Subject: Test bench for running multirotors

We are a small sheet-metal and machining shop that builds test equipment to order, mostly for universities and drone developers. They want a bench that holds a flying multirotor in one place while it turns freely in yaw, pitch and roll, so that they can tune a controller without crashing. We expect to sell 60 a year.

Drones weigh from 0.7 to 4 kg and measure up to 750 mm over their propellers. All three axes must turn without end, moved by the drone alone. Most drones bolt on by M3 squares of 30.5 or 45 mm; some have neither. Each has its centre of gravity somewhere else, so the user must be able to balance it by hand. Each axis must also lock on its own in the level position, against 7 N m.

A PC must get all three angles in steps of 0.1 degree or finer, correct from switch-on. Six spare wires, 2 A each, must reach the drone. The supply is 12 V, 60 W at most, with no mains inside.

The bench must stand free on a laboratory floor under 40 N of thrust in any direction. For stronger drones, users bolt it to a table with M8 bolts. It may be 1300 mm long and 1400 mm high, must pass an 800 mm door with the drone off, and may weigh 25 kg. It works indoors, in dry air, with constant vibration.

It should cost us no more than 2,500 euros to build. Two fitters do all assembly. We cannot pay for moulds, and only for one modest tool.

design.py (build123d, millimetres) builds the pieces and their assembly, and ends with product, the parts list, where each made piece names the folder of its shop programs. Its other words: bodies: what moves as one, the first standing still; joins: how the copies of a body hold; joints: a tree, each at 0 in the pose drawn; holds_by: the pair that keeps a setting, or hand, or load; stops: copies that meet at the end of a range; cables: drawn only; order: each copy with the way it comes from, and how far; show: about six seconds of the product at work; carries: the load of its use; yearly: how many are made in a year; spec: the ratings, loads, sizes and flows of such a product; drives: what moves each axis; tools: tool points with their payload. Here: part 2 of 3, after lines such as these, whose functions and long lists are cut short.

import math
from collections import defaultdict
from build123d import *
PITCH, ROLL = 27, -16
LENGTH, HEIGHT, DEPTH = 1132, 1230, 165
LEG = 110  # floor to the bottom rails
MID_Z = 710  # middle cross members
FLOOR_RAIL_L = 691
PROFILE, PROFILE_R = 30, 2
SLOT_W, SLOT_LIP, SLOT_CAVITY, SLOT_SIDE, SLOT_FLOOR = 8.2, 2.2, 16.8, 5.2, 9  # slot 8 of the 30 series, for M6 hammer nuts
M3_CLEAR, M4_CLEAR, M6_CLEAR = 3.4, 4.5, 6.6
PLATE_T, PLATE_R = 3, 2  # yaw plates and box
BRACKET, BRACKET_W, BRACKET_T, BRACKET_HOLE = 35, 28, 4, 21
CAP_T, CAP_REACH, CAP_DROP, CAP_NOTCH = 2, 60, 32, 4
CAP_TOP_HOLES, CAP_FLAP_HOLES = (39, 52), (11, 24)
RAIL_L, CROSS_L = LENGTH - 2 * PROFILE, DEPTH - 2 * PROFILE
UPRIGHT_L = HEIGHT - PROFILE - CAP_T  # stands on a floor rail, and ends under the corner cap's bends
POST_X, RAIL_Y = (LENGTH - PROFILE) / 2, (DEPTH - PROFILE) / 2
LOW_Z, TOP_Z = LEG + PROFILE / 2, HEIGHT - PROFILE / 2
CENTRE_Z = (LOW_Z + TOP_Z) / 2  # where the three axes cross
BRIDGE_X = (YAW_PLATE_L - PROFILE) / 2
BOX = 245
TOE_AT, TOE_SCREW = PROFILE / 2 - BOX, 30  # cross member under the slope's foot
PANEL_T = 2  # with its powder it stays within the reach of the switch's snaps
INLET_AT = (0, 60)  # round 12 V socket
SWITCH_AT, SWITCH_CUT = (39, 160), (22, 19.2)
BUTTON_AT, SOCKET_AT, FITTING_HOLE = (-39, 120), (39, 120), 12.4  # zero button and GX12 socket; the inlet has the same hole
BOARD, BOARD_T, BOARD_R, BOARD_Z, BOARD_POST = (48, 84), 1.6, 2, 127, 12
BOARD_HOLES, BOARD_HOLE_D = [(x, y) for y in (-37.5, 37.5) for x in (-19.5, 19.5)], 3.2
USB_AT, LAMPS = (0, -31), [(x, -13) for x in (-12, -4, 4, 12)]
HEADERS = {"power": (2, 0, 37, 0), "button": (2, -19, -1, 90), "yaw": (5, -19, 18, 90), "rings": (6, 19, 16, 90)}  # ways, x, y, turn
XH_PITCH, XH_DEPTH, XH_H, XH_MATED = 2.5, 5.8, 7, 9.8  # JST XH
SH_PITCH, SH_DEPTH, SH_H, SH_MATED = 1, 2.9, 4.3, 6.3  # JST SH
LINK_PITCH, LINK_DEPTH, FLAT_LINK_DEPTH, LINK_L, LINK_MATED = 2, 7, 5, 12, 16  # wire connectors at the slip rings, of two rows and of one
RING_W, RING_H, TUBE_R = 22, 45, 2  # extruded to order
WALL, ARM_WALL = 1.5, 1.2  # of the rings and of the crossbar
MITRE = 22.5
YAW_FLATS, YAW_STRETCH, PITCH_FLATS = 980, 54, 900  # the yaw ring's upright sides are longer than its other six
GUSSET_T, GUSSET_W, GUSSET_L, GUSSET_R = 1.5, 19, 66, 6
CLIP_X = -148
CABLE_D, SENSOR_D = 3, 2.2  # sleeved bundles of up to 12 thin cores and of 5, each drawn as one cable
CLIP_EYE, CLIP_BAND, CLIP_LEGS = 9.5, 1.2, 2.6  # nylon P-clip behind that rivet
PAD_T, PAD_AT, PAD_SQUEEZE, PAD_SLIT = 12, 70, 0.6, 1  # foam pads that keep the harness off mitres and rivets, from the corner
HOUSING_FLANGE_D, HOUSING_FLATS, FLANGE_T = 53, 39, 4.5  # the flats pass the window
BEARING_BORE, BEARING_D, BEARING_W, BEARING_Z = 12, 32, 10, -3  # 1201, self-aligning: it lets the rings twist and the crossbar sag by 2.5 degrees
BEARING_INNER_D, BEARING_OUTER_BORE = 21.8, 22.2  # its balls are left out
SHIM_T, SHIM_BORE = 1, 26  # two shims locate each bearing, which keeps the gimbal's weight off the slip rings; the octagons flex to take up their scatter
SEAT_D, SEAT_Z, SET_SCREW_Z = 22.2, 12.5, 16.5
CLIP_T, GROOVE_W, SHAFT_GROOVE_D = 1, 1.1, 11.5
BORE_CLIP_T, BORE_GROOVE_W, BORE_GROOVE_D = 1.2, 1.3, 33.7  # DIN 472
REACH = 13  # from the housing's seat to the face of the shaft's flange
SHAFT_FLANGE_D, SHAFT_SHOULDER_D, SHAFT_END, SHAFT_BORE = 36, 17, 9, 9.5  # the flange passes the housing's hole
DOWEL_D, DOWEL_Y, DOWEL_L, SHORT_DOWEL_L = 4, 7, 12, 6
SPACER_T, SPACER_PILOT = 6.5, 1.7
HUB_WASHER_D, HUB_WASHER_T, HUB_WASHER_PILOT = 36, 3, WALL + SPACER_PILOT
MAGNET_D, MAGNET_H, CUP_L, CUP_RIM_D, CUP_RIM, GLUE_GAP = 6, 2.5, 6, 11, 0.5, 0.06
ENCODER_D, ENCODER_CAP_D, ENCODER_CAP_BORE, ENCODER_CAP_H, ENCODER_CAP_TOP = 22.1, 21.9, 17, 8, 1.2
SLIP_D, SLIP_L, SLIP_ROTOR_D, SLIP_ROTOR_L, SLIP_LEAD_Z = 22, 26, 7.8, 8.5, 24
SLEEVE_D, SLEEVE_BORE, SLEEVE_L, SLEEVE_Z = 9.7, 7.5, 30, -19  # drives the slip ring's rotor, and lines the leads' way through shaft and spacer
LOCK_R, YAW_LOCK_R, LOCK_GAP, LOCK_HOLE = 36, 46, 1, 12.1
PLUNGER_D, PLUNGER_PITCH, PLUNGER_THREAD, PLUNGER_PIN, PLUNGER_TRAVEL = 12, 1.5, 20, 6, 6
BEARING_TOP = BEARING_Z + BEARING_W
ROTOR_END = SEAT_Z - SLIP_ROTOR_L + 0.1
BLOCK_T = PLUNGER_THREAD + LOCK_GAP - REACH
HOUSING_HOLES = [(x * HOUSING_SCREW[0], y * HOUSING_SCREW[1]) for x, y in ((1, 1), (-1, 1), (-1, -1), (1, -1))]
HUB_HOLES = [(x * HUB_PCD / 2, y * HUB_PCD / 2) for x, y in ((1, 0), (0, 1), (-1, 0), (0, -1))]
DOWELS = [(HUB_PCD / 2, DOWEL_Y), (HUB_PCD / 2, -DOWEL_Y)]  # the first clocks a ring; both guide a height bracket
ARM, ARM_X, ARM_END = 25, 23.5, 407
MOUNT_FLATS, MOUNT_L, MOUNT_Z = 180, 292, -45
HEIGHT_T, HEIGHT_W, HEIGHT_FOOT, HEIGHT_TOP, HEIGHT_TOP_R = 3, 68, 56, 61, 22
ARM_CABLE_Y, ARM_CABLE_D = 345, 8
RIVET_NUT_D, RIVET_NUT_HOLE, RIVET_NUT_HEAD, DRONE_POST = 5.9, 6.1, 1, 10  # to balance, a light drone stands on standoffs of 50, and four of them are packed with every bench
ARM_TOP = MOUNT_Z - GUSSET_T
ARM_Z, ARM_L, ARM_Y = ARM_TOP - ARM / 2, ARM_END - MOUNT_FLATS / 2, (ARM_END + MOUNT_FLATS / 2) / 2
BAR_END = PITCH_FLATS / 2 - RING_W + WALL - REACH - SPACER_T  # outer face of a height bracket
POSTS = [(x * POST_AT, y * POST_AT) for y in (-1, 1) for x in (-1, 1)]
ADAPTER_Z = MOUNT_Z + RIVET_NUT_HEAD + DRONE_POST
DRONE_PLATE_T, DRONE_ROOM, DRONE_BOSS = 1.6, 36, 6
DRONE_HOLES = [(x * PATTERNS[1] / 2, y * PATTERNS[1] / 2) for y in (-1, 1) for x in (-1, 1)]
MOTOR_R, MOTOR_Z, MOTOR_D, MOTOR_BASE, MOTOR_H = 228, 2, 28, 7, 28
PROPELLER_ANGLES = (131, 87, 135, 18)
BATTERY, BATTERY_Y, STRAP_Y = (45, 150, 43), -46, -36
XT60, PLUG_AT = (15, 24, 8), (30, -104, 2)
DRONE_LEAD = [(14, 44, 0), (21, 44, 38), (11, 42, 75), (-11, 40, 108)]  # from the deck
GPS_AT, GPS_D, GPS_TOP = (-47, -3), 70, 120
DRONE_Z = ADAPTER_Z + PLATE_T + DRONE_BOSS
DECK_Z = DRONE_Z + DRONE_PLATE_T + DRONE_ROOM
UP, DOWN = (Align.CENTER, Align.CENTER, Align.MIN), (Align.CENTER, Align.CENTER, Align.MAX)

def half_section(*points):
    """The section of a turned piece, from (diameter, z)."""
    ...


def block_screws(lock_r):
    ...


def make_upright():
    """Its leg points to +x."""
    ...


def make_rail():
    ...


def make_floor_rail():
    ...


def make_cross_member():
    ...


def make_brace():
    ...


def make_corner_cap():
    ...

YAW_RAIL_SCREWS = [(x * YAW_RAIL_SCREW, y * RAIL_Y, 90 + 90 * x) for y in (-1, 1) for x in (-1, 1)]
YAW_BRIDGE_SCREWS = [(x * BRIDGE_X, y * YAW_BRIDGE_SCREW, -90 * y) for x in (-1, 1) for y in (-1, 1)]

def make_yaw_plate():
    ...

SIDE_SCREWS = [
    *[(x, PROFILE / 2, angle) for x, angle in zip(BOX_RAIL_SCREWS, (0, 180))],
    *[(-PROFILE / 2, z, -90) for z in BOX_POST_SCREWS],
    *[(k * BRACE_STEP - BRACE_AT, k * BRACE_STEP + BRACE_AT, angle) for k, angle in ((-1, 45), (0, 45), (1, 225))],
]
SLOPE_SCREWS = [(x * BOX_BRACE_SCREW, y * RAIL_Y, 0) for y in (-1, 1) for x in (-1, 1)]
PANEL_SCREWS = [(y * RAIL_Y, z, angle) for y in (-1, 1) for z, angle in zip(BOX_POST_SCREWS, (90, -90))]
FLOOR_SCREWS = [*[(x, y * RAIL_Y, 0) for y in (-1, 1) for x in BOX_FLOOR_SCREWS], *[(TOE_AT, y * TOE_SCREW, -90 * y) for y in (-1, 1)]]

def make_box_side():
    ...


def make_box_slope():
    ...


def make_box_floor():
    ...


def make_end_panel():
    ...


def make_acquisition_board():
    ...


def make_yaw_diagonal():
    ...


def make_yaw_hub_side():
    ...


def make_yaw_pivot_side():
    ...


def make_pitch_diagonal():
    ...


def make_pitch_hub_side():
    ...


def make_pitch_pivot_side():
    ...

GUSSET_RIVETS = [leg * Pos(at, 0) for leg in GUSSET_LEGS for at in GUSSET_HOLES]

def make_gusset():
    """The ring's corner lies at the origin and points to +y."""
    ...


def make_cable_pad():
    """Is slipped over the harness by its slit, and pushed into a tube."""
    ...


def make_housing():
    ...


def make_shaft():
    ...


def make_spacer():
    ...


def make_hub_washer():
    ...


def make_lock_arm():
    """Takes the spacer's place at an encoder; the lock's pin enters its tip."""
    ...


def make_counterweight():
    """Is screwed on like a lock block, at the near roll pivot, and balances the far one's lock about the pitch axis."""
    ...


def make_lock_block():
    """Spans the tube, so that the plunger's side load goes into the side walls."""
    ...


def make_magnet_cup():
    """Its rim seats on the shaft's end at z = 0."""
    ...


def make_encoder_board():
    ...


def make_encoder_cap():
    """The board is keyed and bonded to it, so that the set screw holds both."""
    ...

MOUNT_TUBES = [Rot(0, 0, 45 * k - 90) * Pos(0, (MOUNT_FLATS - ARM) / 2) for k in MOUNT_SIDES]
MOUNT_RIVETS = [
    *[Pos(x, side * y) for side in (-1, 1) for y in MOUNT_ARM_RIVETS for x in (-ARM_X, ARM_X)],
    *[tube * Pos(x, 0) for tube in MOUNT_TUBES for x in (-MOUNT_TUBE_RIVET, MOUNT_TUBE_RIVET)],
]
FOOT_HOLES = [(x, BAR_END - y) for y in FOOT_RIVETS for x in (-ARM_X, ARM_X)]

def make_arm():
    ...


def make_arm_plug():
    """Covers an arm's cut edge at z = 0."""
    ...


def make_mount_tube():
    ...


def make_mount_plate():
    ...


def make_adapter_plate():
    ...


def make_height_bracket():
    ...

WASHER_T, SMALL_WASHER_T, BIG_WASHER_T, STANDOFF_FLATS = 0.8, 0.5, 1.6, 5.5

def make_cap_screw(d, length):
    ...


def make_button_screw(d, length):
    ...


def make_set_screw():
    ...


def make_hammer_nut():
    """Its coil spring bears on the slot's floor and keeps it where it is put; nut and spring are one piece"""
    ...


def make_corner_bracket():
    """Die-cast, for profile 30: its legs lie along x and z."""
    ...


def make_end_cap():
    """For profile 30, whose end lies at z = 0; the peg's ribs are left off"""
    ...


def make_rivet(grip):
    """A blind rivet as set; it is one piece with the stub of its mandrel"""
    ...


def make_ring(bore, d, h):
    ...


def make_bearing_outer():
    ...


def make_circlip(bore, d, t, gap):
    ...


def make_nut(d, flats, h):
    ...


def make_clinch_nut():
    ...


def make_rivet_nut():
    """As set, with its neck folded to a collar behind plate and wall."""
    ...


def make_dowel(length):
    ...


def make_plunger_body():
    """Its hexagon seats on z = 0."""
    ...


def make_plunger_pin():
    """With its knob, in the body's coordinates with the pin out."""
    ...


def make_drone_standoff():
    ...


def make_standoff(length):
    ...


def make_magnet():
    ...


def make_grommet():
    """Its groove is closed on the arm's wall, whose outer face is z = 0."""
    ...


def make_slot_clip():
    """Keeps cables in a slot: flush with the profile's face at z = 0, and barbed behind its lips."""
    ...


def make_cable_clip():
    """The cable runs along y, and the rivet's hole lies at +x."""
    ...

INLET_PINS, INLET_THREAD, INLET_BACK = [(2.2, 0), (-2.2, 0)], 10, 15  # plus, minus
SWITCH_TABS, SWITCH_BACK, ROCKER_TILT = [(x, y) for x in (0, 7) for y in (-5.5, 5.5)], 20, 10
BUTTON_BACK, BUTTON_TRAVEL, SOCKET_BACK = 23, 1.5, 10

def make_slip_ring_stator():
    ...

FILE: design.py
def make_button_body():
    with BuildPart() as body:
        revolve(half_section((0, -18), (10, -18), (10, -12), (12, -12), (12, 0), (14, 0), (14, 0.7), (12.4, 1.5), (9.2, 1.5), (9.2, -1 - BUTTON_TRAVEL), (0, -1 - BUTTON_TRAVEL)))
        with Locations((-2.5, 0, -BUTTON_BACK), (2.5, 0, -BUTTON_BACK)):
            Box(0.5, 2.2, 6, align=UP)
    return body.part


def make_button_cap():
    with BuildPart() as button:
        with Locations((0, 0, -1)):
            Cylinder(4.5, 2.8, align=UP)
        fillet(button.edges().sort_by(Axis.Z)[-1], 0.25)
    return button.part


def make_spare_socket():
    """GX12, six pins; its flange lies behind the panel at z = 0."""
    with BuildPart() as socket:
        revolve(half_section((0, -6.5), (12, -6.5), (12, -2), (15, -2), (15, 0), (12, 0), (12, 9.1), (11.2, 9.5), (9.6, 9.5), (9.6, 1), (0, 1)))
        with BuildSketch(Plane.XY.offset(-SOCKET_BACK)):
            Circle(0.45)
            with PolarLocations(2.7, 5):
                Circle(0.45)
        extrude(amount=17.5)
    return socket.part


# The quadcopter on test: z from the roll axis


def make_drone_base():
    with BuildPart() as plate:
        with BuildSketch(Plane.XY.offset(DRONE_Z)):
            RectangleRounded(104, 104, 14)
            RectangleRounded(200, 56, 8)
            RectangleRounded(44, 172, 8)
        extrude(amount=DRONE_PLATE_T)
        with Locations(*[(x, y, DRONE_Z - DRONE_BOSS) for x, y in DRONE_HOLES]):
            Cylinder(3.5, DRONE_BOSS, align=UP)
            Cylinder(M3_CLEAR / 2, DRONE_BOSS + DRONE_PLATE_T, align=UP, mode=Mode.SUBTRACT)
    return plate.part


def make_drone_deck():
    with BuildPart() as plate:
        with BuildSketch(Plane.XY.offset(DECK_Z)):
            RectangleRounded(108, 108, 18)
            with Locations(*[(side * (BATTERY[0] / 2 + 1), STRAP_Y) for side in (-1, 1)]):
                Rectangle(2, 22, mode=Mode.SUBTRACT)  # for the strap
        extrude(amount=DRONE_PLATE_T)
    return plate.part


def make_drone_arm():
    root = DRONE_Z + DRONE_PLATE_T
    with BuildPart() as arm:
        with BuildSketch(Plane.XZ):
            Polygon((58, root), (68, root), (78, -8), (205, MOTOR_Z - 7), (MOTOR_R + 20, MOTOR_Z - 5), (MOTOR_R + 20, MOTOR_Z), (205, MOTOR_Z), (80, DECK_Z), (58, DECK_Z), align=None)
        extrude(amount=20, both=True)
        with BuildSketch(Plane.XY.offset(root)):
            Polygon((58, -18), (MOTOR_R, -9), (MOTOR_R, 9), (58, 18), align=None)
            with Locations((MOTOR_R, 0)):
                Circle(19)
            for k, x in enumerate(range(92, 200, 13)):  # lattice
                half = 12.5 - 0.65 * k
                with Locations(Pos(x, 0) * Rot(0, 0, 180 * k)):
                    Polygon((-9, -half), (9, -half), (0, half), align=None, mode=Mode.SUBTRACT)
        extrude(amount=DRONE_ROOM, mode=Mode.INTERSECT)
        with BuildSketch(Plane.YZ.offset(MOTOR_R - 6)):  # landing leg
            Polygon((-4, -55), (4, -55), (15, MOTOR_Z - 3), (-15, MOTOR_Z - 3), align=None)
            Polygon((-2, -48), (2, -48), (5.5, -31), (-5.5, -31), align=None, mode=Mode.SUBTRACT)
            Polygon((-6, -27), (6, -27), (10, -8), (-10, -8), align=None, mode=Mode.SUBTRACT)
        extrude(amount=3, both=True)
    return arm.part


def make_motor_base():
    with BuildPart() as base:
        revolve(half_section((0, 0), (MOTOR_D - 4, 0), (MOTOR_D, 3), (MOTOR_D, MOTOR_BASE), (8, MOTOR_BASE), (8, 20), (0, 20)))
    return base.part


def make_motor_bell():
    with BuildPart() as bell:
        revolve(half_section((8.1, MOTOR_BASE + 0.2), (MOTOR_D, MOTOR_BASE + 0.2), (MOTOR_D, MOTOR_H - 5), (16, MOTOR_H), (0, MOTOR_H), (0, 20.1), (8.1, 20.1)))
    return bell.part


def make_propeller(hand):
    stations = ((4, 8, 20), (18, 14, 22), (38, 33, 16), (70, 29, 12), (100, 20, 10), (126, 7, 8))  # radius, chord, angle
    with BuildPart() as blade:
        for radius, chord, angle in stations:
            with BuildSketch(Plane.YZ.offset(radius)):
                with Locations((0, 5)):
                    Ellipse(chord / 2, 1.1, rotation=hand * angle)
        loft(ruled=True)
    with BuildPart() as propeller:
        revolve(half_section((0, 0), (15, 0), (15, 9), (10, 9), (10, 13), (5, 16), (0, 16)))
        with PolarLocations(0, 2):
            add(blade.part)
    return propeller.part


def make_block(length, width, height, radius):
    """A cased part of the drone."""
    with BuildPart() as block:
        Box(length, width, height, align=UP)
        fillet(block.edges().filter_by(Axis.Y), radius)
    return block.part


def make_gps_mast():
    top = GPS_TOP - DECK_Z - DRONE_PLATE_T
    with BuildPart() as mast:
        revolve(half_section((0, 0), (13, 0), (13, 4), (9, 6), (9, 24), (5, 26), (5, top - 30), (10, top - 28), (12, top - 15), (GPS_D - 8, top - 14), (GPS_D, top - 10), (GPS_D, top - 4), (GPS_D - 10, top), (0, top)))
    return mast.part


def make_drone_lead():
    with BuildPart() as cord:
        with BuildLine() as path:
            Spline(*DRONE_LEAD, tangents=((0, 0, 1), (-1, 0, 1)))
        with BuildSketch(Plane.XY.shift_origin(DRONE_LEAD[0])):
            Circle(2.5)
        sweep(path=path.line)
    return cord.part


def make_battery_strap():
    w, _, h = BATTERY
    with BuildPart() as strap:
        with BuildSketch(Plane.XZ):
            with Locations((0, (h - DRONE_PLATE_T) / 2)):
                RectangleRounded(w + 3, h + DRONE_PLATE_T + 3, 1.5)
                Rectangle(w, h + DRONE_PLATE_T, mode=Mode.SUBTRACT)
        extrude(amount=10, both=True)
    return strap.part


# Where every copy stands, on which body, and how it gets there

PLACES, BODIES, JOINS, JOINTS = defaultdict(list), defaultdict(list), [], []
WORLD, FLIP = Location(), Rot(180, 0, 0)
X, Y, Z = Vector(1, 0, 0), Vector(0, 1, 0), Vector(0, 0, 1)


def frame(origin, x, z):
    return Location(Plane(origin, x_dir=x, z_dir=z))


def point(where, spot=(0, 0, 0)):
    return [round(v, 3) for v in (where * Pos(*spot)).position]


def way(where, direction):
    return [round(v, 5) for v in (where * Pos(*direction)).position - where.position]


def place(piece, body, *wheres):
    """Adds copies of a piece to a body, and gives their names."""
    names = [f"{piece}-{len(PLACES[piece]) + k}" for k in range(1, len(wheres) + 1)]
    PLACES[piece] += wheres
    BODIES[body] += names
    return names


def put(copies, direction, travel, where=WORLD):
    return {"put": copies, "from": way(where, direction), "travel": travel}


def join(how, first, *others):
    JOINS.extend([first, other, how] for other in others)


def drop_nuts(seats):
    """A hammer nut for each seat: z out of the profile's face, x along its slot."""
    steps = []
    for seat in seats:
        nut = place("Hammer nut", "frame", seat * Pos(0, 0, -SLOT_LIP))
        steps.append({**put(nut, Z, 10, seat), "turn": {"at": point(seat), "axis": way(seat, Z), "angle": 90}})
    return steps


def screw_down(piece, seats, grip):
    return put(place(piece, "frame", *[seat * Pos(0, 0, grip) for seat in seats]), Z, 40, seats[0])


def screw_plate(seats, thickness=PLATE_T):
    """The plates are screwed through slots, each screw with a washer on it."""
    washers = place("Black washer", "frame", *[seat * Pos(0, 0, thickness) for seat in seats])
    return [put(washers, Z, 10, seats[0]), screw_down("Black screw", seats, thickness + BIG_WASHER_T)]


def slot_seats(face, screws):
    return [face * Pos(x, y) * Rot(0, 0, angle) for x, y, angle in screws]


def bracket_seats(bracket):
    return [bracket * Pos(BRACKET_HOLE, 0, 0), bracket * Pos(0, 0, BRACKET_HOLE) * Rot(0, 90, 0)]


def fit_brackets(brackets):
    steps = []
    for bracket in brackets:
        seats = bracket_seats(bracket)
        steps += drop_nuts(seats)
        steps.append(put(place("Corner bracket", "frame", bracket), (X + Z).normalized(), 10, bracket))
        steps += [screw_down("Frame screw", [seat], BRACKET_T) for seat in seats]
    return steps


YAW_FRAME = Pos(0, 0, CENTRE_Z) * Rot(90, 0, 0)  # each ring lies in the xy plane of its frame
PITCH_FRAME = Pos(0, 0, CENTRE_Z) * Rot(PITCH, 0, 0)
BAR_FRAME = PITCH_FRAME * Rot(0, ROLL, 0)
BOX_FRAME = Pos(LENGTH / 2, 0, LEG)
SLOPE_FRAME = BOX_FRAME * frame((-(BOX + PROFILE) / 2, 0, (BOX + PROFILE) / 2), X + Z, Z - X)
PANEL_FRAME = BOX_FRAME * frame((0, 0, 0), Y, X)
BOARD_FRAME = PANEL_FRAME * Pos(0, BOARD_Z, -BOARD_POST - BOARD_T)
YAW_SEAT = (TOP_Z - LOW_Z - PROFILE) / 2
PIVOTS = {  # each axis: the slip ring's cartridge, then the encoder's; x points to the lock's holes
    "yaw": [frame((0, 0, CENTRE_Z + side * YAW_SEAT), X * side, Z * side) for side in (-1, 1)],
    "pitch": [frame((side * (YAW_FLATS / 2 - RING_W + WALL), 0, CENTRE_Z), Z, X * side) for side in (-1, 1)],
    "roll": [PITCH_FRAME * frame((0, side * (PITCH_FLATS / 2 - RING_W + WALL), 0), X * side, Y * side) for side in (-1, 1)],
}
CARRIER = {"yaw": "frame", "pitch": "yaw", "roll": "pitch"}
POSE = {"yaw": 0, "pitch": PITCH, "roll": ROLL}
SHAFTS = {axis: [pivot * Rot(0, 0, side * POSE[axis]) for side, pivot in zip((-1, 1), pair)] for axis, pair in PIVOTS.items()}


def clinch(pivot, body, wall):
    """The nuts for a cartridge's screws, pressed in from the centre side."""
    return put(place("Clinch nut", body, *[pivot * Pos(x, y, -wall) * FLIP for x, y in HOUSING_HOLES]), -Z, 5, pivot)


def cross_members(*places):
    return put(place("Cross member", "frame", *[Pos(x, 0, z) * Rot(0, 0, 90) for x, z in places]), -X, 40)


def cap_seats(end, side):
    """A corner cap's place, and its screws' seats: on the cross member, on the upright's two faces, and on the rail."""
    corner = Pos(end * LENGTH / 2, side * DEPTH / 2, HEIGHT) * Rot(0, 0, {(-1, -1): 0, (1, -1): 90, (1, 1): 180, (-1, 1): 270}[end, side])
    top = [[corner * Pos(at, PROFILE / 2) for at in CAP_TOP_HOLES], [corner * Pos(PROFILE / 2, at) * Rot(0, 0, 90) for at in CAP_TOP_HOLES]]
    on_rail, on_cross = top[::end * side]
    flaps = [[corner * frame((x, y, -drop), Z, out) for drop in CAP_FLAP_HOLES] for x, y, out in ((PROFILE / 2, 0, -Y), (0, PROFILE / 2, -X))]
    return corner, [on_cross, *flaps], on_rail


def fit_floor_rail(x):
    """It lies under both legs of an end, with a bracket outside each leg and a cap on each sawn end."""
    rail = place("Floor rail", "frame", Pos(x, 0, PROFILE / 2) * Rot(0, 0, 90))
    steps = [put(rail, -X, 40), *fit_brackets([frame((x, side * DEPTH / 2, PROFILE), Y * side, Z) for side in (1, -1)])]
    for side in (1, -1):
        cap = place("End cap", "frame", frame((x, side * FLOOR_RAIL_L / 2, PROFILE / 2), X, Y * side))
        join("press", *rail, *cap)
        steps.append(put(cap, Y * side, 20))
    return steps


def build_end(end):
    """Two uprights with their cross members, floor rail and caps, screwed together in a flat jig."""
    x, shelf = end * POST_X, [LEG + BOX - PROFILE / 2] * (end > 0)
    spots = [(side, z, up) for side in (1, -1) for z, up in ((LOW_Z, 1), (MID_Z, -1), *[(z, -1) for z in shelf])] + [(1, TOP_Z, -1)] * (end > 0)
    steps = [
        put(place("Upright", "frame", *[Pos(x, side * RAIL_Y, PROFILE + UPRIGHT_L / 2) * Rot(0, 90, 0) for side in (1, -1)]), -X, 40),
        cross_members(*[(x, z) for z in (LOW_Z, MID_Z, TOP_Z, *shelf)]),
        *fit_brackets([frame((x, side * CROSS_L / 2, z + up * PROFILE / 2), Y * -side, Z * up) for side, z, up in spots]),
        *fit_floor_rail(x),
    ]
    for side in (1, -1):
        corner, faces, _ = cap_seats(end, side)
        steps += [*drop_nuts(sum(faces, [])), put(place("Corner cap", "frame", corner), Z, 40), *[screw_down("Frame screw", seats, CAP_T) for seats in faces]]
    return steps


def build_deck(z, pivot, *more_cross_members):
    """Two rails with their cross members and yaw plate, screwed together in a flat jig."""
    seats = slot_seats(pivot * FLIP, YAW_RAIL_SCREWS + YAW_BRIDGE_SCREWS)
    rails = put(place("Rail", "frame", *[Pos(0, side * RAIL_Y, z) for side in (1, -1)]), Z, 40)
    bridges = {**cross_members(*[(x, z) for x in (-BRIDGE_X, BRIDGE_X, *more_cross_members)]), "from": [0, 0, 1]}
    plate, nuts = place("Yaw plate", "frame", pivot * Pos(0, 0, -PLATE_T)), clinch(pivot, "frame", PLATE_T)
    join("press", *plate, *nuts["put"])
    return [rails, bridges, *drop_nuts(seats), put(plate, -Z, 20, pivot), *screw_plate(seats), nuts]


def build_frame():
    """Each of its four parts is rigid before it is moved. The rails have brackets at both bottom corners, so the box can come off."""
    floor_seats = slot_seats(BOX_FRAME * FLIP, FLOOR_SCREWS)
    cap_screws = {end: [seat for side in (1, -1) for seat in cap_seats(end, side)[2]] for end in (-1, 1)}
    rail_brackets = lambda end: [frame((end * RAIL_L / 2, side * RAIL_Y, LEG + PROFILE), X * -end, Z) for side in (1, -1)]
    return [
        {"group": "bottom deck", "steps": [
            *build_deck(LOW_Z, PIVOTS["yaw"][0], LENGTH / 2 + TOE_AT),
            *drop_nuts(floor_seats), put(place("Box floor", "frame", BOX_FRAME * Pos(0, 0, -PLATE_T)), -Z, 10), *screw_plate(floor_seats)]},
        put(["@bottom deck"], Z, 40),
        {"group": "left end", "steps": build_end(-1)},
        put(["@left end"], -X, 60),
        *fit_brackets([*rail_brackets(-1), frame((-RAIL_L / 2, CROSS_L / 2, LOW_Z), X, -Y)]),
        {"group": "top deck", "steps": [*build_deck(TOP_Z, PIVOTS["yaw"][1]), *drop_nuts(cap_screws[-1] + cap_screws[1])]},
        put(["@top deck"], X, 60),
        screw_down("Frame screw", cap_screws[-1], CAP_T),
        {"group": "right end", "steps": build_end(1)},
        put(["@right end"], X, 60),
        screw_down("Frame screw", cap_screws[1], CAP_T),
        *fit_brackets(rail_brackets(1)),
    ]


def header_frame(name):
    _, x, y, turn = HEADERS[name]
    return BOARD_FRAME * Pos(x, y) * Rot(0, 0, turn) * FLIP


INLET_FRAME, BUTTON_FRAME = (PANEL_FRAME * Pos(*at, PANEL_T) for at in (INLET_AT, BUTTON_AT))
SWITCH_FRAME, SOCKET_FRAME = PANEL_FRAME * Pos(*SWITCH_AT, PANEL_T) * Rot(0, 0, 90), PANEL_FRAME * Pos(*SOCKET_AT)
SLOT_CLIPS = {"Rail-3": (130, 290, 450), "Rail-1": (130, 290), "Upright-3": (430, 610, 790, 970, 1140)}  # along the rear square's cable slots


def clip_slots():
    seats = {
        "Rail-3": lambda x: frame((x, CROSS_L / 2, TOP_Z), X, -Y), "Rail-1": lambda x: frame((x, CROSS_L / 2, LOW_Z), X, -Y),
        "Upright-3": lambda z: frame((RAIL_L / 2, RAIL_Y, z), Z, -X),
    }
    steps = []
    for profile, places in SLOT_CLIPS.items():
        wheres = [seats[profile](at) for at in places]
        clips = place("Slot clip", "frame", *wheres)
        join("snap", profile, *clips)
        steps.append(put(clips, Z, 10, wheres[0]))
    return steps


def build_box():
    posts = [BOARD_FRAME * Pos(x, y, BOARD_T) for x, y in BOARD_HOLES]
    board = [put(place("Acquisition board", "frame", BOARD_FRAME), -X, 10)]
    for name, (ways, *_) in HEADERS.items():
        pair = place(f"Header {ways} way", "frame", header_frame(name)) + place(f"Plug {ways} way", "frame", header_frame(name))
        join("solder", "Acquisition board-1", pair[0])
        board.append(put(pair, -X, 15))
    pipes = place("Light pipe", "frame", *[PANEL_FRAME * Pos(x, BOARD_Z + y, PANEL_T) for x, y in LAMPS])
    panel = [
        put(place("End panel", "frame", PANEL_FRAME), X, 10),
        put(place("Power inlet", "frame", INLET_FRAME), X, 30),
        put(place("Socket nut", "frame", INLET_FRAME * Pos(0, 0, -PANEL_T) * FLIP), -X, 20),
        put(place("Switch housing", "frame", SWITCH_FRAME) + place("Switch rocker", "rocker", SWITCH_FRAME * Pos(0, 0, 1) * Rot(0, ROCKER_TILT, 0)), X, 30),
        put(place("Button body", "frame", BUTTON_FRAME) + place("Button cap", "button", BUTTON_FRAME), X, 30),
        put(place("Button nut", "frame", BUTTON_FRAME * Pos(0, 0, -PANEL_T) * FLIP), -X, 30),
        put(place("Spare socket", "frame", SOCKET_FRAME), -X, 15),
        put(place("Socket nut", "frame", SOCKET_FRAME * Pos(0, 0, PANEL_T)), X, 15),
        put(pipes, X, 20),
        put(place("Board standoff", "frame", *posts), -X, 10),
        put(place("Panel screw", "frame", *[post * Pos(0, 0, BOARD_POST + PANEL_T) for post in posts]), X, 12),
        {"group": "board", "steps": board},
        put(["@board"], -X, 25),
        put(place("Board screw", "frame", *[post * Pos(0, 0, -BOARD_T) * FLIP for post in posts]), -X, 10),
    ]
    join("snap", "End panel-1", "Switch housing-1")
    join("glue", "End panel-1", *pipes)
    panel_seats, slope_seats = slot_seats(PANEL_FRAME, PANEL_SCREWS), slot_seats(SLOPE_FRAME, SLOPE_SCREWS)
    slope = [
        put(place("Brace", "frame", *[SLOPE_FRAME * Pos(0, side * RAIL_Y, -PROFILE / 2) * Rot(90, 0, 0) for side in (1, -1)]), Z, 40, SLOPE_FRAME),
        *drop_nuts(slope_seats), put(place("Box slope", "frame", SLOPE_FRAME), Z, 20, SLOPE_FRAME), *screw_plate(slope_seats),
    ]
    steps = [
        *drop_nuts(panel_seats), {"group": "panel", "steps": panel}, put(["@panel"], X, 50), *screw_plate(panel_seats, PANEL_T),
        {"group": "slope", "steps": slope}, put(["@slope"], Z, 60, SLOPE_FRAME),
    ]
    for side in (-1, 1):
        face = BOX_FRAME * Pos(0, side * DEPTH / 2, 0) * Rot(90, 0, 0)
        seats = [seat * Rot(90 + 90 * side, 0, 0) for seat in slot_seats(face, SIDE_SCREWS)]
        plate = place("Box side", "frame", face * Pos(0, 0, -PLATE_T * (side > 0)))
        steps += [*drop_nuts(seats), put(plate, Y * side, 20), *screw_plate(seats)]
    return steps


SLIP, ENCODER = 0, 1  # the two ends of an axis
SPACING = {"yaw": 0, "pitch": SPACER_T, "roll": SPACER_T}
CARRIER_WALL = {"yaw": PLATE_T, "pitch": WALL, "roll": WALL}


def fit_dowels(axis, turned, shaft):
    """The first clocks the spacer or lock arm and keeps it on the shaft, and then clocks the ring; on roll it and a second one guide the height bracket."""
    piece, length = ("Short dowel", SHORT_DOWEL_L) if axis == "yaw" else ("Dowel", DOWEL_L)
    tip = -REACH - SPACING[axis] - (HEIGHT_T - 1 if axis == "roll" else WALL - 0.1)
    dowels = place(piece, axis, *[turned * Pos(x, y, tip) for x, y in DOWELS[:2 if axis == "roll" else 1]])
    join("press", shaft, *dowels)
    return put(dowels, -Z, length, turned)


def fit_spacer(piece, axis, turned, dowels):
    spacer = place(piece, axis, turned * Pos(0, 0, -REACH))
    join("press", *spacer, dowels["put"][0])
    return put(spacer, -Z, 15, turned)


def fit_block(axis, end, name):
    """Screws a lock block or the counterweight to its wall, from the centre side."""
    pivot, lock_r = PIVOTS[axis][end], YAW_LOCK_R if axis == "yaw" else LOCK_R
    screws = place("Block screw", CARRIER[axis], *[pivot * Pos(x, y, -CARRIER_WALL[axis]) * FLIP for x, y in block_screws(lock_r)])
    return [put([name], Z, 45, pivot), put(screws, -Z, 15, pivot)]


def fit_lock(axis):
    """The plunger stands drawn back, in its rest position; with the axis at home its spring pushes the pin in."""
    fixed, name = CARRIER[axis], f"{axis} lock"
    seat = PIVOTS[axis][ENCODER] * Pos(YAW_LOCK_R if axis == "yaw" else LOCK_R, 0, BLOCK_T)
    block = place("Lock block", fixed, seat * Pos(0, 0, -BLOCK_T))
    plunger = place("Plunger body", fixed, seat) + place("Plunger pin", name, seat * Pos(0, 0, PLUNGER_TRAVEL))
    JOINTS.append({"name": name, "type": "slide", "on": fixed, "moves": name, "at": point(seat), "axis": way(seat, -Z), "range": [0, PLUNGER_TRAVEL], "after": {axis: -POSE[axis]}, "holds_by": plunger})
    return [{"group": f"{name} unit", "steps": [put(block, Z, 10, seat), put(plunger, Z, 25, seat)]}, *fit_block(axis, ENCODER, f"@{name} unit")]


def fit_cartridge(axis, end):
    """Builds a cartridge aside and pushes it in from outside, through the window. The encoder's goes in first and takes the inner member on its dowel;
    the slip ring's follows, and the hub's screws draw that member to it. It comes out again as a unit, with both its plugs."""
    fixed, pivot, turned, name = CARRIER[axis], PIVOTS[axis][end], SHAFTS[axis][end], f"{axis} {('slip ring', 'encoder')[end]}"
    at = lambda z, where=pivot: where * Pos(0, 0, z)
    shim = lambda z: put(place("Bearing shim", fixed, at(z)), -Z, 18, pivot)
    housing, shaft = place("Housing", fixed, pivot), place("Shaft", axis, turned)
    outer, inner = place("Bearing outer ring", fixed, at(BEARING_Z)), place("Bearing inner ring", axis, at(BEARING_Z, turned))
    bore_clip, shaft_clip = place("Bore circlip", fixed, at(BEARING_Z - SHIM_T - BORE_CLIP_T)), place("Shaft circlip", axis, at(BEARING_TOP, turned))
    JOINS.extend([[*shaft, *inner, "press"], [*housing, *bore_clip, "snap"], [*shaft, *shaft_clip, "snap"]])
    dowels = fit_dowels(axis, turned, *shaft)
    inside = [
        put(housing, Z, 10, pivot), shim(BEARING_TOP), put(outer + inner, -Z, 18, pivot), shim(BEARING_Z - SHIM_T), put(bore_clip, -Z, 6, pivot),
        put(shaft, -Z, 20, pivot), put(shaft_clip, Z, 15, pivot), dowels,
    ]
    if end == SLIP:
        sleeve, rotor = place("Rotor sleeve", axis, at(SLEEVE_Z, turned)), place("Slip ring rotor", axis, at(ROTOR_END, turned))
        join("press", *sleeve, *shaft, *rotor)
        inside += [put(sleeve, Z, 35, pivot), put(place("Slip ring stator", fixed, at(SEAT_Z)) + rotor, Z, 20, pivot)]
        inside += [fit_spacer("Spacer", axis, turned, dowels)] if SPACING[axis] else []
        grip = SLIP_D
    else:
        back = at(SEAT_Z + BOARD_T)
        cup, magnet = place("Magnet cup", axis, at(SHAFT_END, turned)), place("Magnet", axis, at(SHAFT_END + CUP_RIM - MAGNET_H, turned))
        board, pair = place("Encoder board", fixed, back * FLIP), place("Encoder header", fixed, back) + place("Encoder plug", fixed, back)
        join("glue", *cup, *shaft, *magnet)
        cap = place("Encoder cap", fixed, back)
        join("solder", *board, pair[0])
        join("glue", *board, *cap)
        inside += [
            put(cup, Z, 20, pivot), put(magnet, Z, 15, pivot),
            {"group": f"{axis} sensor", "steps": [put(board, Z, 5, pivot), put(pair, Z, 10, pivot), put(cap, Z, 12, pivot)]}, put([f"@{axis} sensor"], Z, 12, pivot),
        ]
        grip = ENCODER_CAP_D
    inside.append(put(place("Set screw", fixed, pivot * Pos(-grip / 2 - 3, 0, SET_SCREW_Z) * Rot(0, -90, 0)), -X, 6, pivot))
    screws = place("Long housing screw" if axis == "yaw" else "Housing screw", fixed, *[pivot * Pos(x, y, FLANGE_T) for x, y in HOUSING_HOLES])
    between_uprights = [[0, 0, -90], [-150, 0, 0]] if (axis, end) == ("pitch", SLIP) else []
    steps = [{"group": name, "steps": inside}, {"put": [f"@{name}"], "path": [way(pivot, Z * 50), *between_uprights]}, put(screws, Z, 35, pivot)]
    if end == ENCODER:
        steps += fit_lock(axis)
        steps += [fit_spacer("Lock arm", axis, turned, dowels)] if SPACING[axis] else []
    return steps


def screw_hub(axis, end):
    shaft = SHAFTS[axis][end]
    wall = shaft * Pos(0, 0, -REACH - SPACING[axis] - WALL)
    screws = [wall * Pos(x, y, -HUB_WASHER_T) * FLIP for x, y in HUB_HOLES]
    return [put(place("Hub washer", axis, wall), -Z, 30, shaft), put(place(f"{axis.title()} hub screw", axis, *screws), -Z, 35, shaft)]


# The slip rings' connectors are stuck down with foam tape. Each frame lies at a socket's wire end, with z toward its plug and y toward the side it is put in from
STATOR_LINK_X, ROTOR_LINK_X, YAW_LINK, BAR_LINK_Y = -54, 32, (-2, 34), 46
HUBS = {"yaw": SHAFTS["yaw"][SLIP], "pitch": SHAFTS["pitch"][SLIP] * Rot(0, 0, 90)}  # x runs along the hub side
HUB_DEPTH = {axis: -REACH - SPACING[axis] - RING_W + WALL + LINK_DEPTH / 2 for axis in HUBS}
STATOR_LINKS = {
    "yaw": PIVOTS["yaw"][SLIP] * frame((*YAW_LINK, LINK_DEPTH / 2), Y, X),
    **{axis: PIVOTS[axis][SLIP] * frame((STATOR_LINK_X, 0, LINK_DEPTH / 2), Y, X) for axis in ("pitch", "roll")},
}
ROTOR_LINKS = {
    **{axis: hub * frame((ROTOR_LINK_X, 0, HUB_DEPTH[axis]), Y, -X) for axis, hub in HUBS.items()},
    "roll": BAR_FRAME * frame((0, BAR_LINK_Y - BAR_END, ARM_TOP + HEIGHT_T + FLAT_LINK_DEPTH / 2), X, -Y),
}


def plug_slip_ring(axis, stator_wall, rotor_wall):
    """The stator's plug lies in the window, and the rotor's under the access hole or on the height bracket's foot."""
    steps, rotor = [], ("Bar", "bar") if axis == "roll" else ("Ring", axis)
    for (kind, body), link, wall in ((("Ring", CARRIER[axis]), STATOR_LINKS[axis], stator_wall), (rotor, ROTOR_LINKS[axis], rotor_wall)):
        pair = place(f"{kind} socket", body, link * Rot(0, 0, 180)) + place(f"{kind} plug", body, link * Rot(0, 0, 180))
        join("glue", wall, pair[0])
        if link is STATOR_LINKS["yaw"] or kind == "Bar":
            steps.append(put(pair, Y, 40, link))
        elif link is STATOR_LINKS[axis]:
            steps.append({"put": pair, "path": [way(link, Z * 10), way(link, Y * 40)]})
        else:
            steps.append({"put": pair, "path": [way(link, Z * 24), way(link, Y * 20)]})
    return steps


def corners(flats, stretch=0):
    """A ring's eight corners on its centre line, from just above +x."""
    radius = (flats - RING_W) / 2 / math.cos(math.radians(MITRE))
    return [Pos(0, stretch / 2 * (1 if k < 4 else -1)) * Rot(0, 0, 45 * k + MITRE - 90) * Pos(0, radius) for k in range(8)]


YAW_CORNERS, PITCH_CORNERS = corners(YAW_FLATS, YAW_STRETCH), corners(PITCH_FLATS)

def build_ring(body, ring, knees, pieces, carried, wired):
    """pieces: the sides at +x and -x, the diagonals, and the sides at +y and -y. carried: the axis whose pivots it bears. wired: the diagonals that the harness runs in.
    The harness is made with its sockets, and is laid through clips, pads and tubes before they are riveted."""
    sides = [ring * Pos((knees[k - 1].position + knees[k].position) / 2) * Rot(0, 0, 45 * k - 90) for k in range(8)]
    if body == "yaw":
        sides[0] *= Rot(0, 180, 0)  # both lock holes lie above the pitch axis
    ends, middles = place(pieces[0], body, *sides[::4]), place(pieces[2], body, *sides[2::4])
    bearers, hubs = (ends, middles) if body == "yaw" else (middles, ends)
    steps = [put(bearers, Z, 50, ring)]
    for side, pivot in zip(bearers, PIVOTS[carried][::-1]):
        steps.append(clinch(pivot, body, WALL))
        join("press", side, *steps[-1]["put"])
    if body == "pitch":
        for wall in [side * Pos(CLIP_X, RING_W / 2, 0) * Rot(-90, 0, 0) for side in sides[2::4]]:
            inside = wall * Pos(0, 0, -WALL) * FLIP
            steps += [
                put(place("Cable clip", body, inside * Pos(0, CLIP_EYE) * Rot(0, 0, -90)), -X, 60, wall), put(place("Washer", body, inside * Pos(0, 0, CLIP_LEGS)), -X, 60, wall),
                put(place("Clip rivet", body, wall), Z, 12, wall),
            ]
        steps += fit_block(carried, SLIP, *place("Counterweight", body, PIVOTS[carried][SLIP] * Pos(LOCK_R, 0)))
    for k in range(1, 8, 2):
        diagonal = place(pieces[1], body, sides[k])
        if k in wired:
            reach = (knees[k].position - knees[k - 1].position).length / 2 - PAD_AT
            pads = [(place("Cable pad", body, sides[k] * frame((end * reach, 0, 0), Y, X * end)), end) for end in (-1, 1)]
            join("press", *diagonal, *[pad for (pad,), _ in pads])
            steps.append({"group": f"{body} diagonal {k}", "steps": [put(diagonal, Z, 50, ring), *[put(pad, X * end, PAD_AT + PAD_T, sides[k]) for pad, end in pads]]})
            diagonal = [f"@{body} diagonal {k}"]
        steps.append(put(diagonal, Z, 50, ring))
    steps.append(put(hubs, Z, 50, ring))
    for turn in (WORLD, Rot(0, 180, 0)):
        gussets = [ring * knee * turn * Pos(0, 0, RING_H / 2) for knee in knees]
        rivets = [gusset * spot * Pos(0, 0, GUSSET_T) for gusset in gussets for spot in GUSSET_RIVETS]
        steps += [put(place("Gusset", body, *gussets), Z, 10, gussets[0]), put(place("Rivet", body, *rivets), Z, 10, gussets[0])]
    return steps


BAR_ENDS = [BAR_FRAME * Rot(0, 0, turn) for turn in (0, 180)]  # the near half, then the far one
USER_FRAME = BAR_FRAME * Pos(-16, -MOUNT_FLATS / 2 + ARM - XH_H - 1, ARM_TOP - ARM + XH_DEPTH / 2) * Rot(-90, 0, 0)


def build_crossbar():
    top, bottom = BAR_FRAME * Pos(0, 0, ARM_TOP), BAR_FRAME * Pos(0, 0, ARM_TOP - ARM) * Rot(0, 180, 0)
    arms = [end * Pos(x, -ARM_Y, ARM_Z) * Rot(0, 0, -90) * Rot(180 * (x > 0), 0, 0) for end in BAR_ENDS for x in (-ARM_X, ARM_X)]
    brackets = [end * Pos(0, -BAR_END, 0) for end in BAR_ENDS]
    rivet = lambda plate: put(place("Mount rivet", "bar", *[plate * spot * Pos(0, 0, GUSSET_T) for spot in MOUNT_RIVETS]), Z, 25, plate)
    tubes = place("Mount tube", "bar", *[BAR_FRAME * Pos(0, 0, ARM_Z) * tube for tube in MOUNT_TUBES])
    steps = [
        put(place("Mount plate", "bar", top), Z, 10, top),
        put(place("Arm", "bar", *arms), -Z, 10, top),
        *[put(place("Arm plug", "bar", *[end * Pos(x, -ARM_END, ARM_Z) * Rot(90, 0, 0) for x in (-ARM_X, ARM_X)]), -Y, 15, end) for end in BAR_ENDS],
        put(place("Grommet", "bar", BAR_FRAME * Pos(ARM / 2 - ARM_X, -ARM_CABLE_Y, ARM_Z) * Rot(0, 90, 0)), X, 8, top),
        *[put([tube], -Z, 30, top) for tube in tubes],
        rivet(top),
        put(place("Rivet nut", "bar", *[top * Pos(x, y, GUSSET_T) for x, y in POSTS]), Z, 12, top),
        put(place("User socket", "bar", USER_FRAME), -Z, 10, top),
        put(place("Mount plate", "bar", bottom), -Z, 10, top),
        rivet(bottom),
        put(place("Height bracket", "bar", *brackets), Z, 10, top),
        put(place("Foot rivet", "bar", *[bracket * Pos(x, y, ARM_TOP + HEIGHT_T) for bracket in brackets for x, y in FOOT_HOLES]), Z, 10, top),
    ]
    join("glue", "Mount plate-2", "User socket-1")
    join("snap", "Arm-1", "Grommet-1")
    for k in range(1, len(arms) + 1):
        join("glue", f"Arm-{k}", f"Arm plug-{k}")
    return steps


def clamp_crossbar(end):
    shaft = SHAFTS["roll"][end]
    spots = [shaft * Pos(x, y, -REACH - SPACER_T - HEIGHT_T) * FLIP for x, y in HUB_HOLES]
    return [put(place("Clamp washer", "roll", *spots), -Z, 5, shaft), put(place("Clamp screw", "roll", *[spot * Pos(0, 0, WASHER_T) for spot in spots]), -Z, 20, shaft)]


def fit_adapter():
    posts = [BAR_FRAME * Pos(x, y, ADAPTER_Z) for x, y in POSTS]
    stack = (("Drone standoff", posts, -DRONE_POST), ("Adapter plate", [BAR_FRAME], ADAPTER_Z), ("Washer", posts, PLATE_T), ("Adapter screw", posts, PLATE_T + WASHER_T))
    return [put(place(piece, "bar", *[where * Pos(0, 0, z) for where in wheres]), Z, 15, BAR_FRAME) for piece, wheres, z in stack]


def mount_drone():
    arms = [BAR_FRAME * Rot(0, 0, 45 + 90 * k) for k in range(4)]
    base, deck = BAR_FRAME * Pos(0, 0, DRONE_Z + DRONE_PLATE_T), BAR_FRAME * Pos(0, 0, DECK_Z + DRONE_PLATE_T)
    upright = Pos(0, XT60[2] / 2, XT60[1] / 2) * Rot(90, 0, 0)
    under = [BAR_FRAME * Pos(x, y, ADAPTER_Z) * FLIP for x, y in DRONE_HOLES]
    fasten = [
        put(place("Drone washer", "drone", *under), -Z, 10, base),
        put(place("Drone screw", "drone", *[spot * Pos(0, 0, SMALL_WASHER_T) for spot in under]), -Z, 20, base),
        *[{"put": place("Drone nut", "drone", base * Pos(x, y)), "path": [way(base, Z * 20), way(base, Y * math.copysign(160, y))]} for x, y in DRONE_HOLES],
    ]
    drone = [
        *place("Drone base", "drone", BAR_FRAME), *place("Drone deck", "drone", BAR_FRAME),
        *place("White drone arm", "drone", arms[0], arms[3]), *place("Red drone arm", "drone", arms[1], arms[2]),
        *place("Flight controller", "drone", base), *place("Drone module", "drone", base * Pos(-78, 0), base * Pos(78, 0)),
        *place("GPS mast", "drone", deck * Pos(*GPS_AT)), *place("Drone lead", "drone", deck),
        *place("Drone plug", "drone", deck * Pos(*DRONE_LEAD[-1]) * Rot(0, -45, 0) * upright, deck * Pos(44, 40) * upright),
        *place("Speed controller", "drone", *[arm * Pos(125, 0, -7) * Rot(0, -1.35, 90) * FLIP for arm in arms]),
    ]
    for k, (arm, angle) in enumerate(zip(arms, PROPELLER_ANGLES)):
        motor, rotor = arm * Pos(MOTOR_R, 0, MOTOR_Z), f"propeller {k + 1}"
        drone += place("Motor base", "drone", motor) + place("Motor bell", rotor, motor)
        drone += place("Left propeller" if k % 2 else "Right propeller", rotor, motor * Pos(0, 0, MOTOR_H) * Rot(0, 0, angle - 45 - 90 * k))
        JOINTS.append({"name": rotor, "type": "hinge", "on": "drone", "moves": rotor, "at": point(motor), "axis": way(motor, Z * (-1) ** k)})
    battery, strap = place("Battery", "drone", deck * Pos(0, BATTERY_Y)), place("Battery strap", "drone", deck * Pos(0, STRAP_Y))
    join("tie", *strap, *battery, "Drone deck-1")  # closed by hook and loop
    battery += place("Battery plug", "drone", deck * Pos(*PLUG_AT))
    return [
        {"put": drone, "path": [way(BAR_FRAME, Z * 100), [0, -700, 0]]},
        *fasten,
        {"put": battery, "path": [way(deck, Z * 20), way(deck, Y * -160), way(deck, Z * 120)]},
        {"put": strap, "in_place": "tied"},
    ]


DOWEL_OFF = 4  # an inner member stands so far off its dowel on its way in
ORDER = [
    *build_frame(),
    *build_box(),
    *fit_cartridge("yaw", ENCODER),
    *clip_slots(),
    {"group": "yaw ring", "steps": [*build_ring("yaw", YAW_FRAME, YAW_CORNERS, ("Yaw pivot side", "Yaw diagonal", "Yaw hub side"), "pitch", (5, 7)), *fit_cartridge("pitch", ENCODER)]},
    {"put": ["@yaw ring"], "path": [[0, 0, -DOWEL_OFF / 2], [0, -150, 0]]},
    *screw_hub("yaw", ENCODER),
    *fit_cartridge("yaw", SLIP),
    *screw_hub("yaw", SLIP),
    *plug_slip_ring("yaw", "Yaw plate-1", "Yaw hub side-2"),
    {"group": "pitch ring", "steps": [*build_ring("pitch", PITCH_FRAME, PITCH_CORNERS, ("Pitch hub side", "Pitch diagonal", "Pitch pivot side"), "roll", (3, 5)), *fit_cartridge("roll", ENCODER)]},
    {"put": ["@pitch ring"], "path": [[-DOWEL_OFF, 0, 0], [0, -600, 0]]},
    *screw_hub("pitch", ENCODER),
    *fit_cartridge("pitch", SLIP),
    *screw_hub("pitch", SLIP),
    *plug_slip_ring("pitch", "Yaw pivot side-2", "Pitch hub side-2"),
    {"group": "crossbar", "steps": build_crossbar()},
    {"put": ["@crossbar"], "path": [way(BAR_FRAME, Y * -DOWEL_OFF), way(BAR_FRAME, Z * -100), way(BAR_FRAME, Y * 900)]},
    *clamp_crossbar(ENCODER),
    *fit_cartridge("roll", SLIP),
    *clamp_crossbar(SLIP),
    *plug_slip_ring("roll", "Pitch pivot side-2", "Height bracket-1"),
    *fit_adapter(),
    *mount_drone(),
]

# Wiring

CABLE_BEND = 3.5  # radius, in diameters
WIRE_D = 1.6  # single cores of 0.5 mm2, which bear the supply's 5 A
APART = 1.6  # each of two cables that run side by side
SLACK_BENDS = (24, 20)  # centres of the two bends in the roll rotor's lead, from the height bracket's outer face
SLOT_DEEP = 5.5  # a cable's centre under the profile's face
PLUG_TOP, LEAD_TOP = SEAT_Z + BOARD_T + SH_MATED, 29
RED, GREY, JET = (f"{colour} plastic" for colour in ("#c8281e", "#8a8d90", "#141414"))


def spots(where, *places):
    return [(where * Pos(*spot)).position for spot in places]


def lead(d, finish, body, *corners):
    """A cable in straight runs from corner to corner, with its bends rounded."""
    corners = [Vector(corner) for corner in corners]
    runs = [(b - a).normalized() for a, b in zip(corners, corners[1:])]
    through = [(corners[0], runs[0])]
    for corner, before, after in zip(corners[1:], runs, runs[1:]):
        reach = CABLE_BEND * d * math.tan(math.radians(before.get_angle(after)) / 2)
        through += [(corner - before * reach, before), (corner + after * reach, after)]
    return {"d": d, "finish": finish, "through": [[body, point(WORLD, spot), way(WORLD, run)] for spot, run in (*through, (corners[-1], runs[-1]))]}


def sensor_lead(body, pivot, *corners):
    """An encoder's supply, select, clock, data and return, from its plug."""
    return lead(SENSOR_D, JET, body, *spots(pivot, (0, 0, PLUG_TOP), (0, 0, LEAD_TOP)), *corners)


def loop_back(d, finish, start, end, x):
    """A wire in the box between two terminals that face the same plane, at x."""
    return lead(d, finish, "frame", start, (x, start.Y, start.Z), (x, end.Y, end.Z), end)


def plug_top(name, pole=0):
    return spots(header_frame(name), (pole * XH_PITCH / 2, 0, XH_MATED))[0]


def box_wires():
    plus, minus = spots(INLET_FRAME, *[(x, y, -INLET_BACK) for x, y in INLET_PINS])
    minus_in, plus_in, minus_out, plus_out = spots(SWITCH_FRAME, *[(x, y, -SWITCH_BACK) for x, y in SWITCH_TABS])
    tabs = spots(BUTTON_FRAME, (-2.5, 0, -BUTTON_BACK), (2.5, 0, -BUTTON_BACK))
    back = LENGTH / 2
    return [
        loop_back(WIRE_D, RED, plus, plus_in, back - 50), loop_back(WIRE_D, JET, minus, minus_in, back - 54),
        loop_back(WIRE_D, RED, plus_out, plug_top("power", -1), back - 38), loop_back(WIRE_D, JET, minus_out, plug_top("power", 1), back - 34),
        loop_back(WIRE_D, GREY, tabs[0], plug_top("button", 1), back - 38), loop_back(WIRE_D, GREY, tabs[1], plug_top("button", -1), back - 34),
    ]


def frame_cables():
    """They lie in the slots of the rear rails and the right rear upright."""
    y, post_x, top = CROSS_L / 2 + SLOT_DEEP, RAIL_L / 2 + SLOT_DEEP, PIVOTS["yaw"][ENCODER]
    cables = [sensor_lead(
        "frame", top, *spots(top, (0, 24, LEAD_TOP)), (8, y - 16, TOP_Z), (30, y, TOP_Z), (post_x - 60, y, TOP_Z), (post_x - 44, y - 10, TOP_Z),
        (post_x - 30, y - 10, TOP_Z - 20), (post_x - 16, RAIL_Y, TOP_Z - 26), (post_x, RAIL_Y, TOP_Z - 40), (post_x, RAIL_Y, LEG + 175), (post_x - 60, RAIL_Y, LEG + 125), plug_top("yaw") - X * 62, plug_top("yaw"))]
    for side, start in ((1, plug_top("rings")), (-1, spots(SOCKET_FRAME, (0, 0, -SOCKET_BACK))[0])):
        x, z, apart = post_x - 14.5 - 2 * side, LOW_Z + side * APART, side * APART
        cables.append(lead(
            CABLE_D, JET, "frame", start, (x, start.Y, start.Z), (x, 36 - 4 * side, z), (x - 22, y, z), (48, y, z), (32, y - 14, z),
            *spots(STATOR_LINKS["yaw"], (2 * apart, 0, -8), (2 * apart, 0, 0))))
    return cables


def bar_lead():
    """The roll rotor's lead passes the height bracket's middle slot, which its flat plug passes too. Behind the bracket it lies in an S, which opens as the bar is lowered."""
    bracket = BAR_FRAME * Pos(0, -BAR_END, 0)
    r, (far, near) = -(ARM_TOP + HEIGHT_T + FLAT_LINK_DEPTH / 2) / 4, SLACK_BENDS
    on_shaft = [(-SPACER_T - REACH - ROTOR_END, 0, Y), (far, 0, Y), (far + r, -r, -Z)]
    on_bar = [(near - r, -3 * r, -Z), (near, -4 * r, Y), (BAR_LINK_Y - LINK_MATED, -4 * r, Y)]
    through = [[body, point(bracket, (0, y, z)), way(bracket, run)] for body, course in (("roll", on_shaft), ("bar", on_bar)) for y, z, run in course]
    return {"d": CABLE_D, "finish": JET, "through": through}


def slip_ring_leads():
    """Each slip ring's own two leads, to their plugs."""
    plug = lambda link, *more: spots(link, *[(0, 0, LINK_MATED + z) for z in (*more, 0)])
    bottom, turn = PIVOTS["yaw"][SLIP], LINK_MATED + YAW_LINK[0] + 18
    cables = [lead(CABLE_D, JET, "frame", *spots(bottom, (SLIP_D / 2, 0, SLIP_LEAD_Z), (turn, 0, SLIP_LEAD_Z)), *plug(STATOR_LINKS["yaw"], 18))]
    for axis in ("pitch", "roll"):
        cables.append(lead(CABLE_D, JET, CARRIER[axis], *spots(PIVOTS[axis][SLIP], (-SLIP_D / 2, 0, SLIP_LEAD_Z), (-21, 0, SLIP_LEAD_Z)), *plug(STATOR_LINKS[axis], 7.5)))
    for axis, hub in HUBS.items():
        cables.append(lead(CABLE_D, JET, axis, *spots(hub, (0, 0, ROTOR_END), (0, 0, HUB_DEPTH[axis])), *plug(ROTOR_LINKS[axis])))
    return [*cables, bar_lead()]


def ring_cables():
    """Each ring's harness: from the rotor's socket one branch goes each way, to the next slip ring's socket and to the next encoder."""
    middle, clip_z, beside = RING_W / 2 - WALL, RING_W - 2 * WALL - CLIP_BAND - CABLE_D / 2, RING_H / 2 - WALL - 1.7
    onward = lambda axis: spots(ROTOR_LINKS[axis], (-5, 0, 0), (-5, 0, -20))
    back = lambda axis: spots(ROTOR_LINKS[axis], (-2, 0, 0), (-2, 0, -12), (beside, 0, -12), (beside, 0, 2 * ROTOR_LINK_X))
    socket = lambda axis: spots(STATOR_LINKS[axis], (0, 0, -16), (0, 0, 0))
    knees = lambda ring, corners, *which: [(ring * corners[k]).position for k in which]
    into_window = lambda pivot: spots(pivot, (-22, 0, LEAD_TOP), (-42, 0, middle))
    right, (front, rear) = PIVOTS["pitch"][ENCODER], PIVOTS["roll"]
    through_clip = spots(rear, (40 + CLIP_X, -CLIP_EYE, clip_z), (CLIP_X - 20, -CLIP_EYE, clip_z))
    service_loop = spots(front, (100, 0, middle), (50, 17.5, 14), (-40, 17.5, 14), (-90, 14, clip_z), (CLIP_X - 20, 14, clip_z), (CLIP_X - 20, -CLIP_EYE, clip_z), (CLIP_X + 30, -CLIP_EYE, clip_z))
    return [
        lead(CABLE_D, JET, "yaw", *onward("yaw"), *knees(YAW_FRAME, YAW_CORNERS, 5, 4), *socket("pitch")),
        sensor_lead("yaw", right, *into_window(right), *knees(YAW_FRAME, YAW_CORNERS, 7, 6), *back("yaw")[::-1]),
        lead(CABLE_D, JET, "pitch", *back("pitch"), *knees(PITCH_FRAME, PITCH_CORNERS, 4, 5), *service_loop, *socket("roll")),
        sensor_lead("pitch", rear, *into_window(rear), *through_clip, *knees(PITCH_FRAME, PITCH_CORNERS, 2, 3), *onward("pitch")[::-1]),
    ]


def bar_cables():
    """The spare ways go on inside an arm."""
    socket, link = ((BAR_FRAME.inverse() * where).position for where in (USER_FRAME, ROTOR_LINKS["roll"]))
    spare = lead(CABLE_D, JET, "bar", *spots(
        BAR_FRAME, tuple(link), (2, 30 - ARM_CABLE_Y, link.Z), (2, 30 - ARM_CABLE_Y, ARM_Z), (2, -ARM_CABLE_Y, ARM_Z),
        (-ARM_X, -ARM_CABLE_Y, ARM_Z), (-ARM_X, -220, ARM_Z), (socket.X, -160, socket.Z), tuple(socket)))
    deck, (x, y, z) = BAR_FRAME * Pos(0, 0, DECK_Z + DRONE_PLATE_T), Vector(PLUG_AT) + (0, -XT60[1] / 2, XT60[2] / 2)
    leads = [lead(CABLE_D, RED, "drone", *spots(deck, (x + k, y, z), (x + k, y - 14, z), (x + k - 6, y - 14, -28 - k), (-k, y + 4, -28 - k), (-k, y + 4, 0))) for k in (-3, 3)]
    return [spare, *leads]


CABLES = [*box_wires(), *frame_cables(), *slip_ring_leads(), *ring_cables(), *bar_cables()]

if __name__ == "__main__":

    def copies(name, piece):
        return [where * piece for where in PLACES[name]]

    assembly = Compound(children=[
        *copies("Upright", make_upright()),  # Upright
        *copies("Rail", make_rail()),  # Rail
        *copies("Floor rail", make_floor_rail()),  # Floor rail
        *copies("Cross member", make_cross_member()),  # Cross member
        *copies("Brace", make_brace()),  # Brace
        *copies("Corner cap", make_corner_cap()),  # Corner cap
        *copies("Yaw plate", make_yaw_plate()),  # Yaw plate
        *copies("Box side", make_box_side()),  # Box side
        *copies("Box slope", make_box_slope()),  # Box slope
        *copies("Box floor", make_box_floor()),  # Box floor
        *copies("End panel", make_end_panel()),  # End panel
        *copies("Acquisition board", make_acquisition_board()),  # Acquisition board
        *copies("Yaw diagonal", make_yaw_diagonal()),  # Yaw diagonal
        *copies("Yaw hub side", make_yaw_hub_side()),  # Yaw hub side
        *copies("Yaw pivot side", make_yaw_pivot_side()),  # Yaw pivot side
        *copies("Pitch diagonal", make_pitch_diagonal()),  # Pitch diagonal
        *copies("Pitch hub side", make_pitch_hub_side()),  # Pitch hub side
        *copies("Pitch pivot side", make_pitch_pivot_side()),  # Pitch pivot side
        *copies("Gusset", make_gusset()),  # Gusset
        *copies("Cable pad", make_cable_pad()),  # Cable pad
        *copies("Housing", make_housing()),  # Housing
        *copies("Shaft", make_shaft()),  # Shaft
        *copies("Spacer", make_spacer()),  # Spacer
        *copies("Hub washer", make_hub_washer()),  # Hub washer
        *copies("Lock arm", make_lock_arm()),  # Lock arm
        *copies("Lock block", make_lock_block()),  # Lock block
        *copies("Counterweight", make_counterweight()),  # Counterweight
        *copies("Magnet cup", make_magnet_cup()),  # Magnet cup
        *copies("Encoder board", make_encoder_board()),  # Encoder board
        *copies("Encoder cap", make_encoder_cap()),  # Encoder cap
        *copies("Arm", make_arm()),  # Arm
        *copies("Arm plug", make_arm_plug()),  # Arm plug
        *copies("Mount tube", make_mount_tube()),  # Mount tube
        *copies("Mount plate", make_mount_plate()),  # Mount plate
        *copies("Adapter plate", make_adapter_plate()),  # Adapter plate
        *copies("Height bracket", make_height_bracket()),  # Height bracket
        *copies("Corner bracket", make_corner_bracket()),  # Corner bracket
        *copies("End cap", make_end_cap()),  # End cap
        *copies("Hammer nut", make_hammer_nut()),  # Hammer nut
        *copies("Frame screw", make_cap_screw(6, 10)),  # Frame screw
        *copies("Black screw", make_cap_screw(6, 12)),  # Black screw
        *copies("Black washer", make_ring(6.4, 12, BIG_WASHER_T)),  # Black washer
        *copies("Housing screw", make_cap_screw(3, 8)),  # Housing screw
        *copies("Long housing screw", make_cap_screw(3, 10)),  # Long housing screw
        *copies("Yaw hub screw", make_button_screw(4, 10)),  # Yaw hub screw
        *copies("Pitch hub screw", make_button_screw(4, 16)),  # Pitch hub screw
        *copies("Clamp screw", make_cap_screw(4, 16)),  # Clamp screw
        *copies("Board screw", make_button_screw(3, 6)),  # Board screw
        *copies("Panel screw", make_button_screw(3, 8)),  # Panel screw
        *copies("Block screw", make_button_screw(4, 10)),  # Block screw
        *copies("Adapter screw", make_button_screw(4, 10)),  # Adapter screw
        *copies("Drone screw", make_cap_screw(3, 16)),  # Drone screw
        *copies("Drone nut", make_nut(3, 5.5, 2.4)),  # Drone nut
        *copies("Set screw", make_set_screw()),  # Set screw
        *copies("Clinch nut", make_clinch_nut()),  # Clinch nut
        *copies("Rivet nut", make_rivet_nut()),  # Rivet nut
        *copies("Dowel", make_dowel(DOWEL_L)),  # Dowel
        *copies("Short dowel", make_dowel(SHORT_DOWEL_L)),  # Short dowel
        *copies("Plunger body", make_plunger_body()),  # Plunger body
        *copies("Plunger pin", make_plunger_pin()),  # Plunger pin
        *copies("Drone washer", make_ring(3.2, 7, SMALL_WASHER_T)),  # Drone washer
        *copies("Washer", make_ring(4.3, 9, WASHER_T)),  # Washer
        *copies("Clamp washer", make_ring(4.3, 9, WASHER_T)),  # Clamp washer
        *copies("Board standoff", make_standoff(BOARD_POST)),  # Board standoff
        *copies("Drone standoff", make_drone_standoff()),  # Drone standoff
        *copies("Rivet", make_rivet(GUSSET_T + WALL)),  # Rivet
        *copies("Mount rivet", make_rivet(GUSSET_T + ARM_WALL)),  # Mount rivet
        *copies("Foot rivet", make_rivet(HEIGHT_T + ARM_WALL)),  # Foot rivet
        *copies("Clip rivet", make_rivet(WALL + CLIP_LEGS + WASHER_T)),  # Clip rivet
        *copies("Bearing outer ring", make_bearing_outer()),  # Bearing outer ring
        *copies("Bearing inner ring", make_ring(BEARING_BORE, BEARING_INNER_D, BEARING_W)),  # Bearing inner ring
        *copies("Bearing shim", make_ring(SHIM_BORE, BEARING_D - 0.2, SHIM_T)),  # Bearing shim
        *copies("Bore circlip", make_circlip(27.3, BORE_GROOVE_D, BORE_CLIP_T, 6.6)),  # Bore circlip
        *copies("Shaft circlip", make_circlip(SHAFT_GROOVE_D, 14.1, CLIP_T, 3)),  # Shaft circlip
        *copies("Magnet", make_magnet()),  # Magnet
        *copies("Rotor sleeve", make_ring(SLEEVE_BORE, SLEEVE_D, SLEEVE_L)),  # Rotor sleeve
        *copies("Grommet", make_grommet()),  # Grommet
        *copies("Slot clip", make_slot_clip()),  # Slot clip
        *copies("Cable clip", make_cable_clip()),  # Cable clip
        *copies("Slip ring stator", make_slip_ring_stator()),  # Slip ring stator
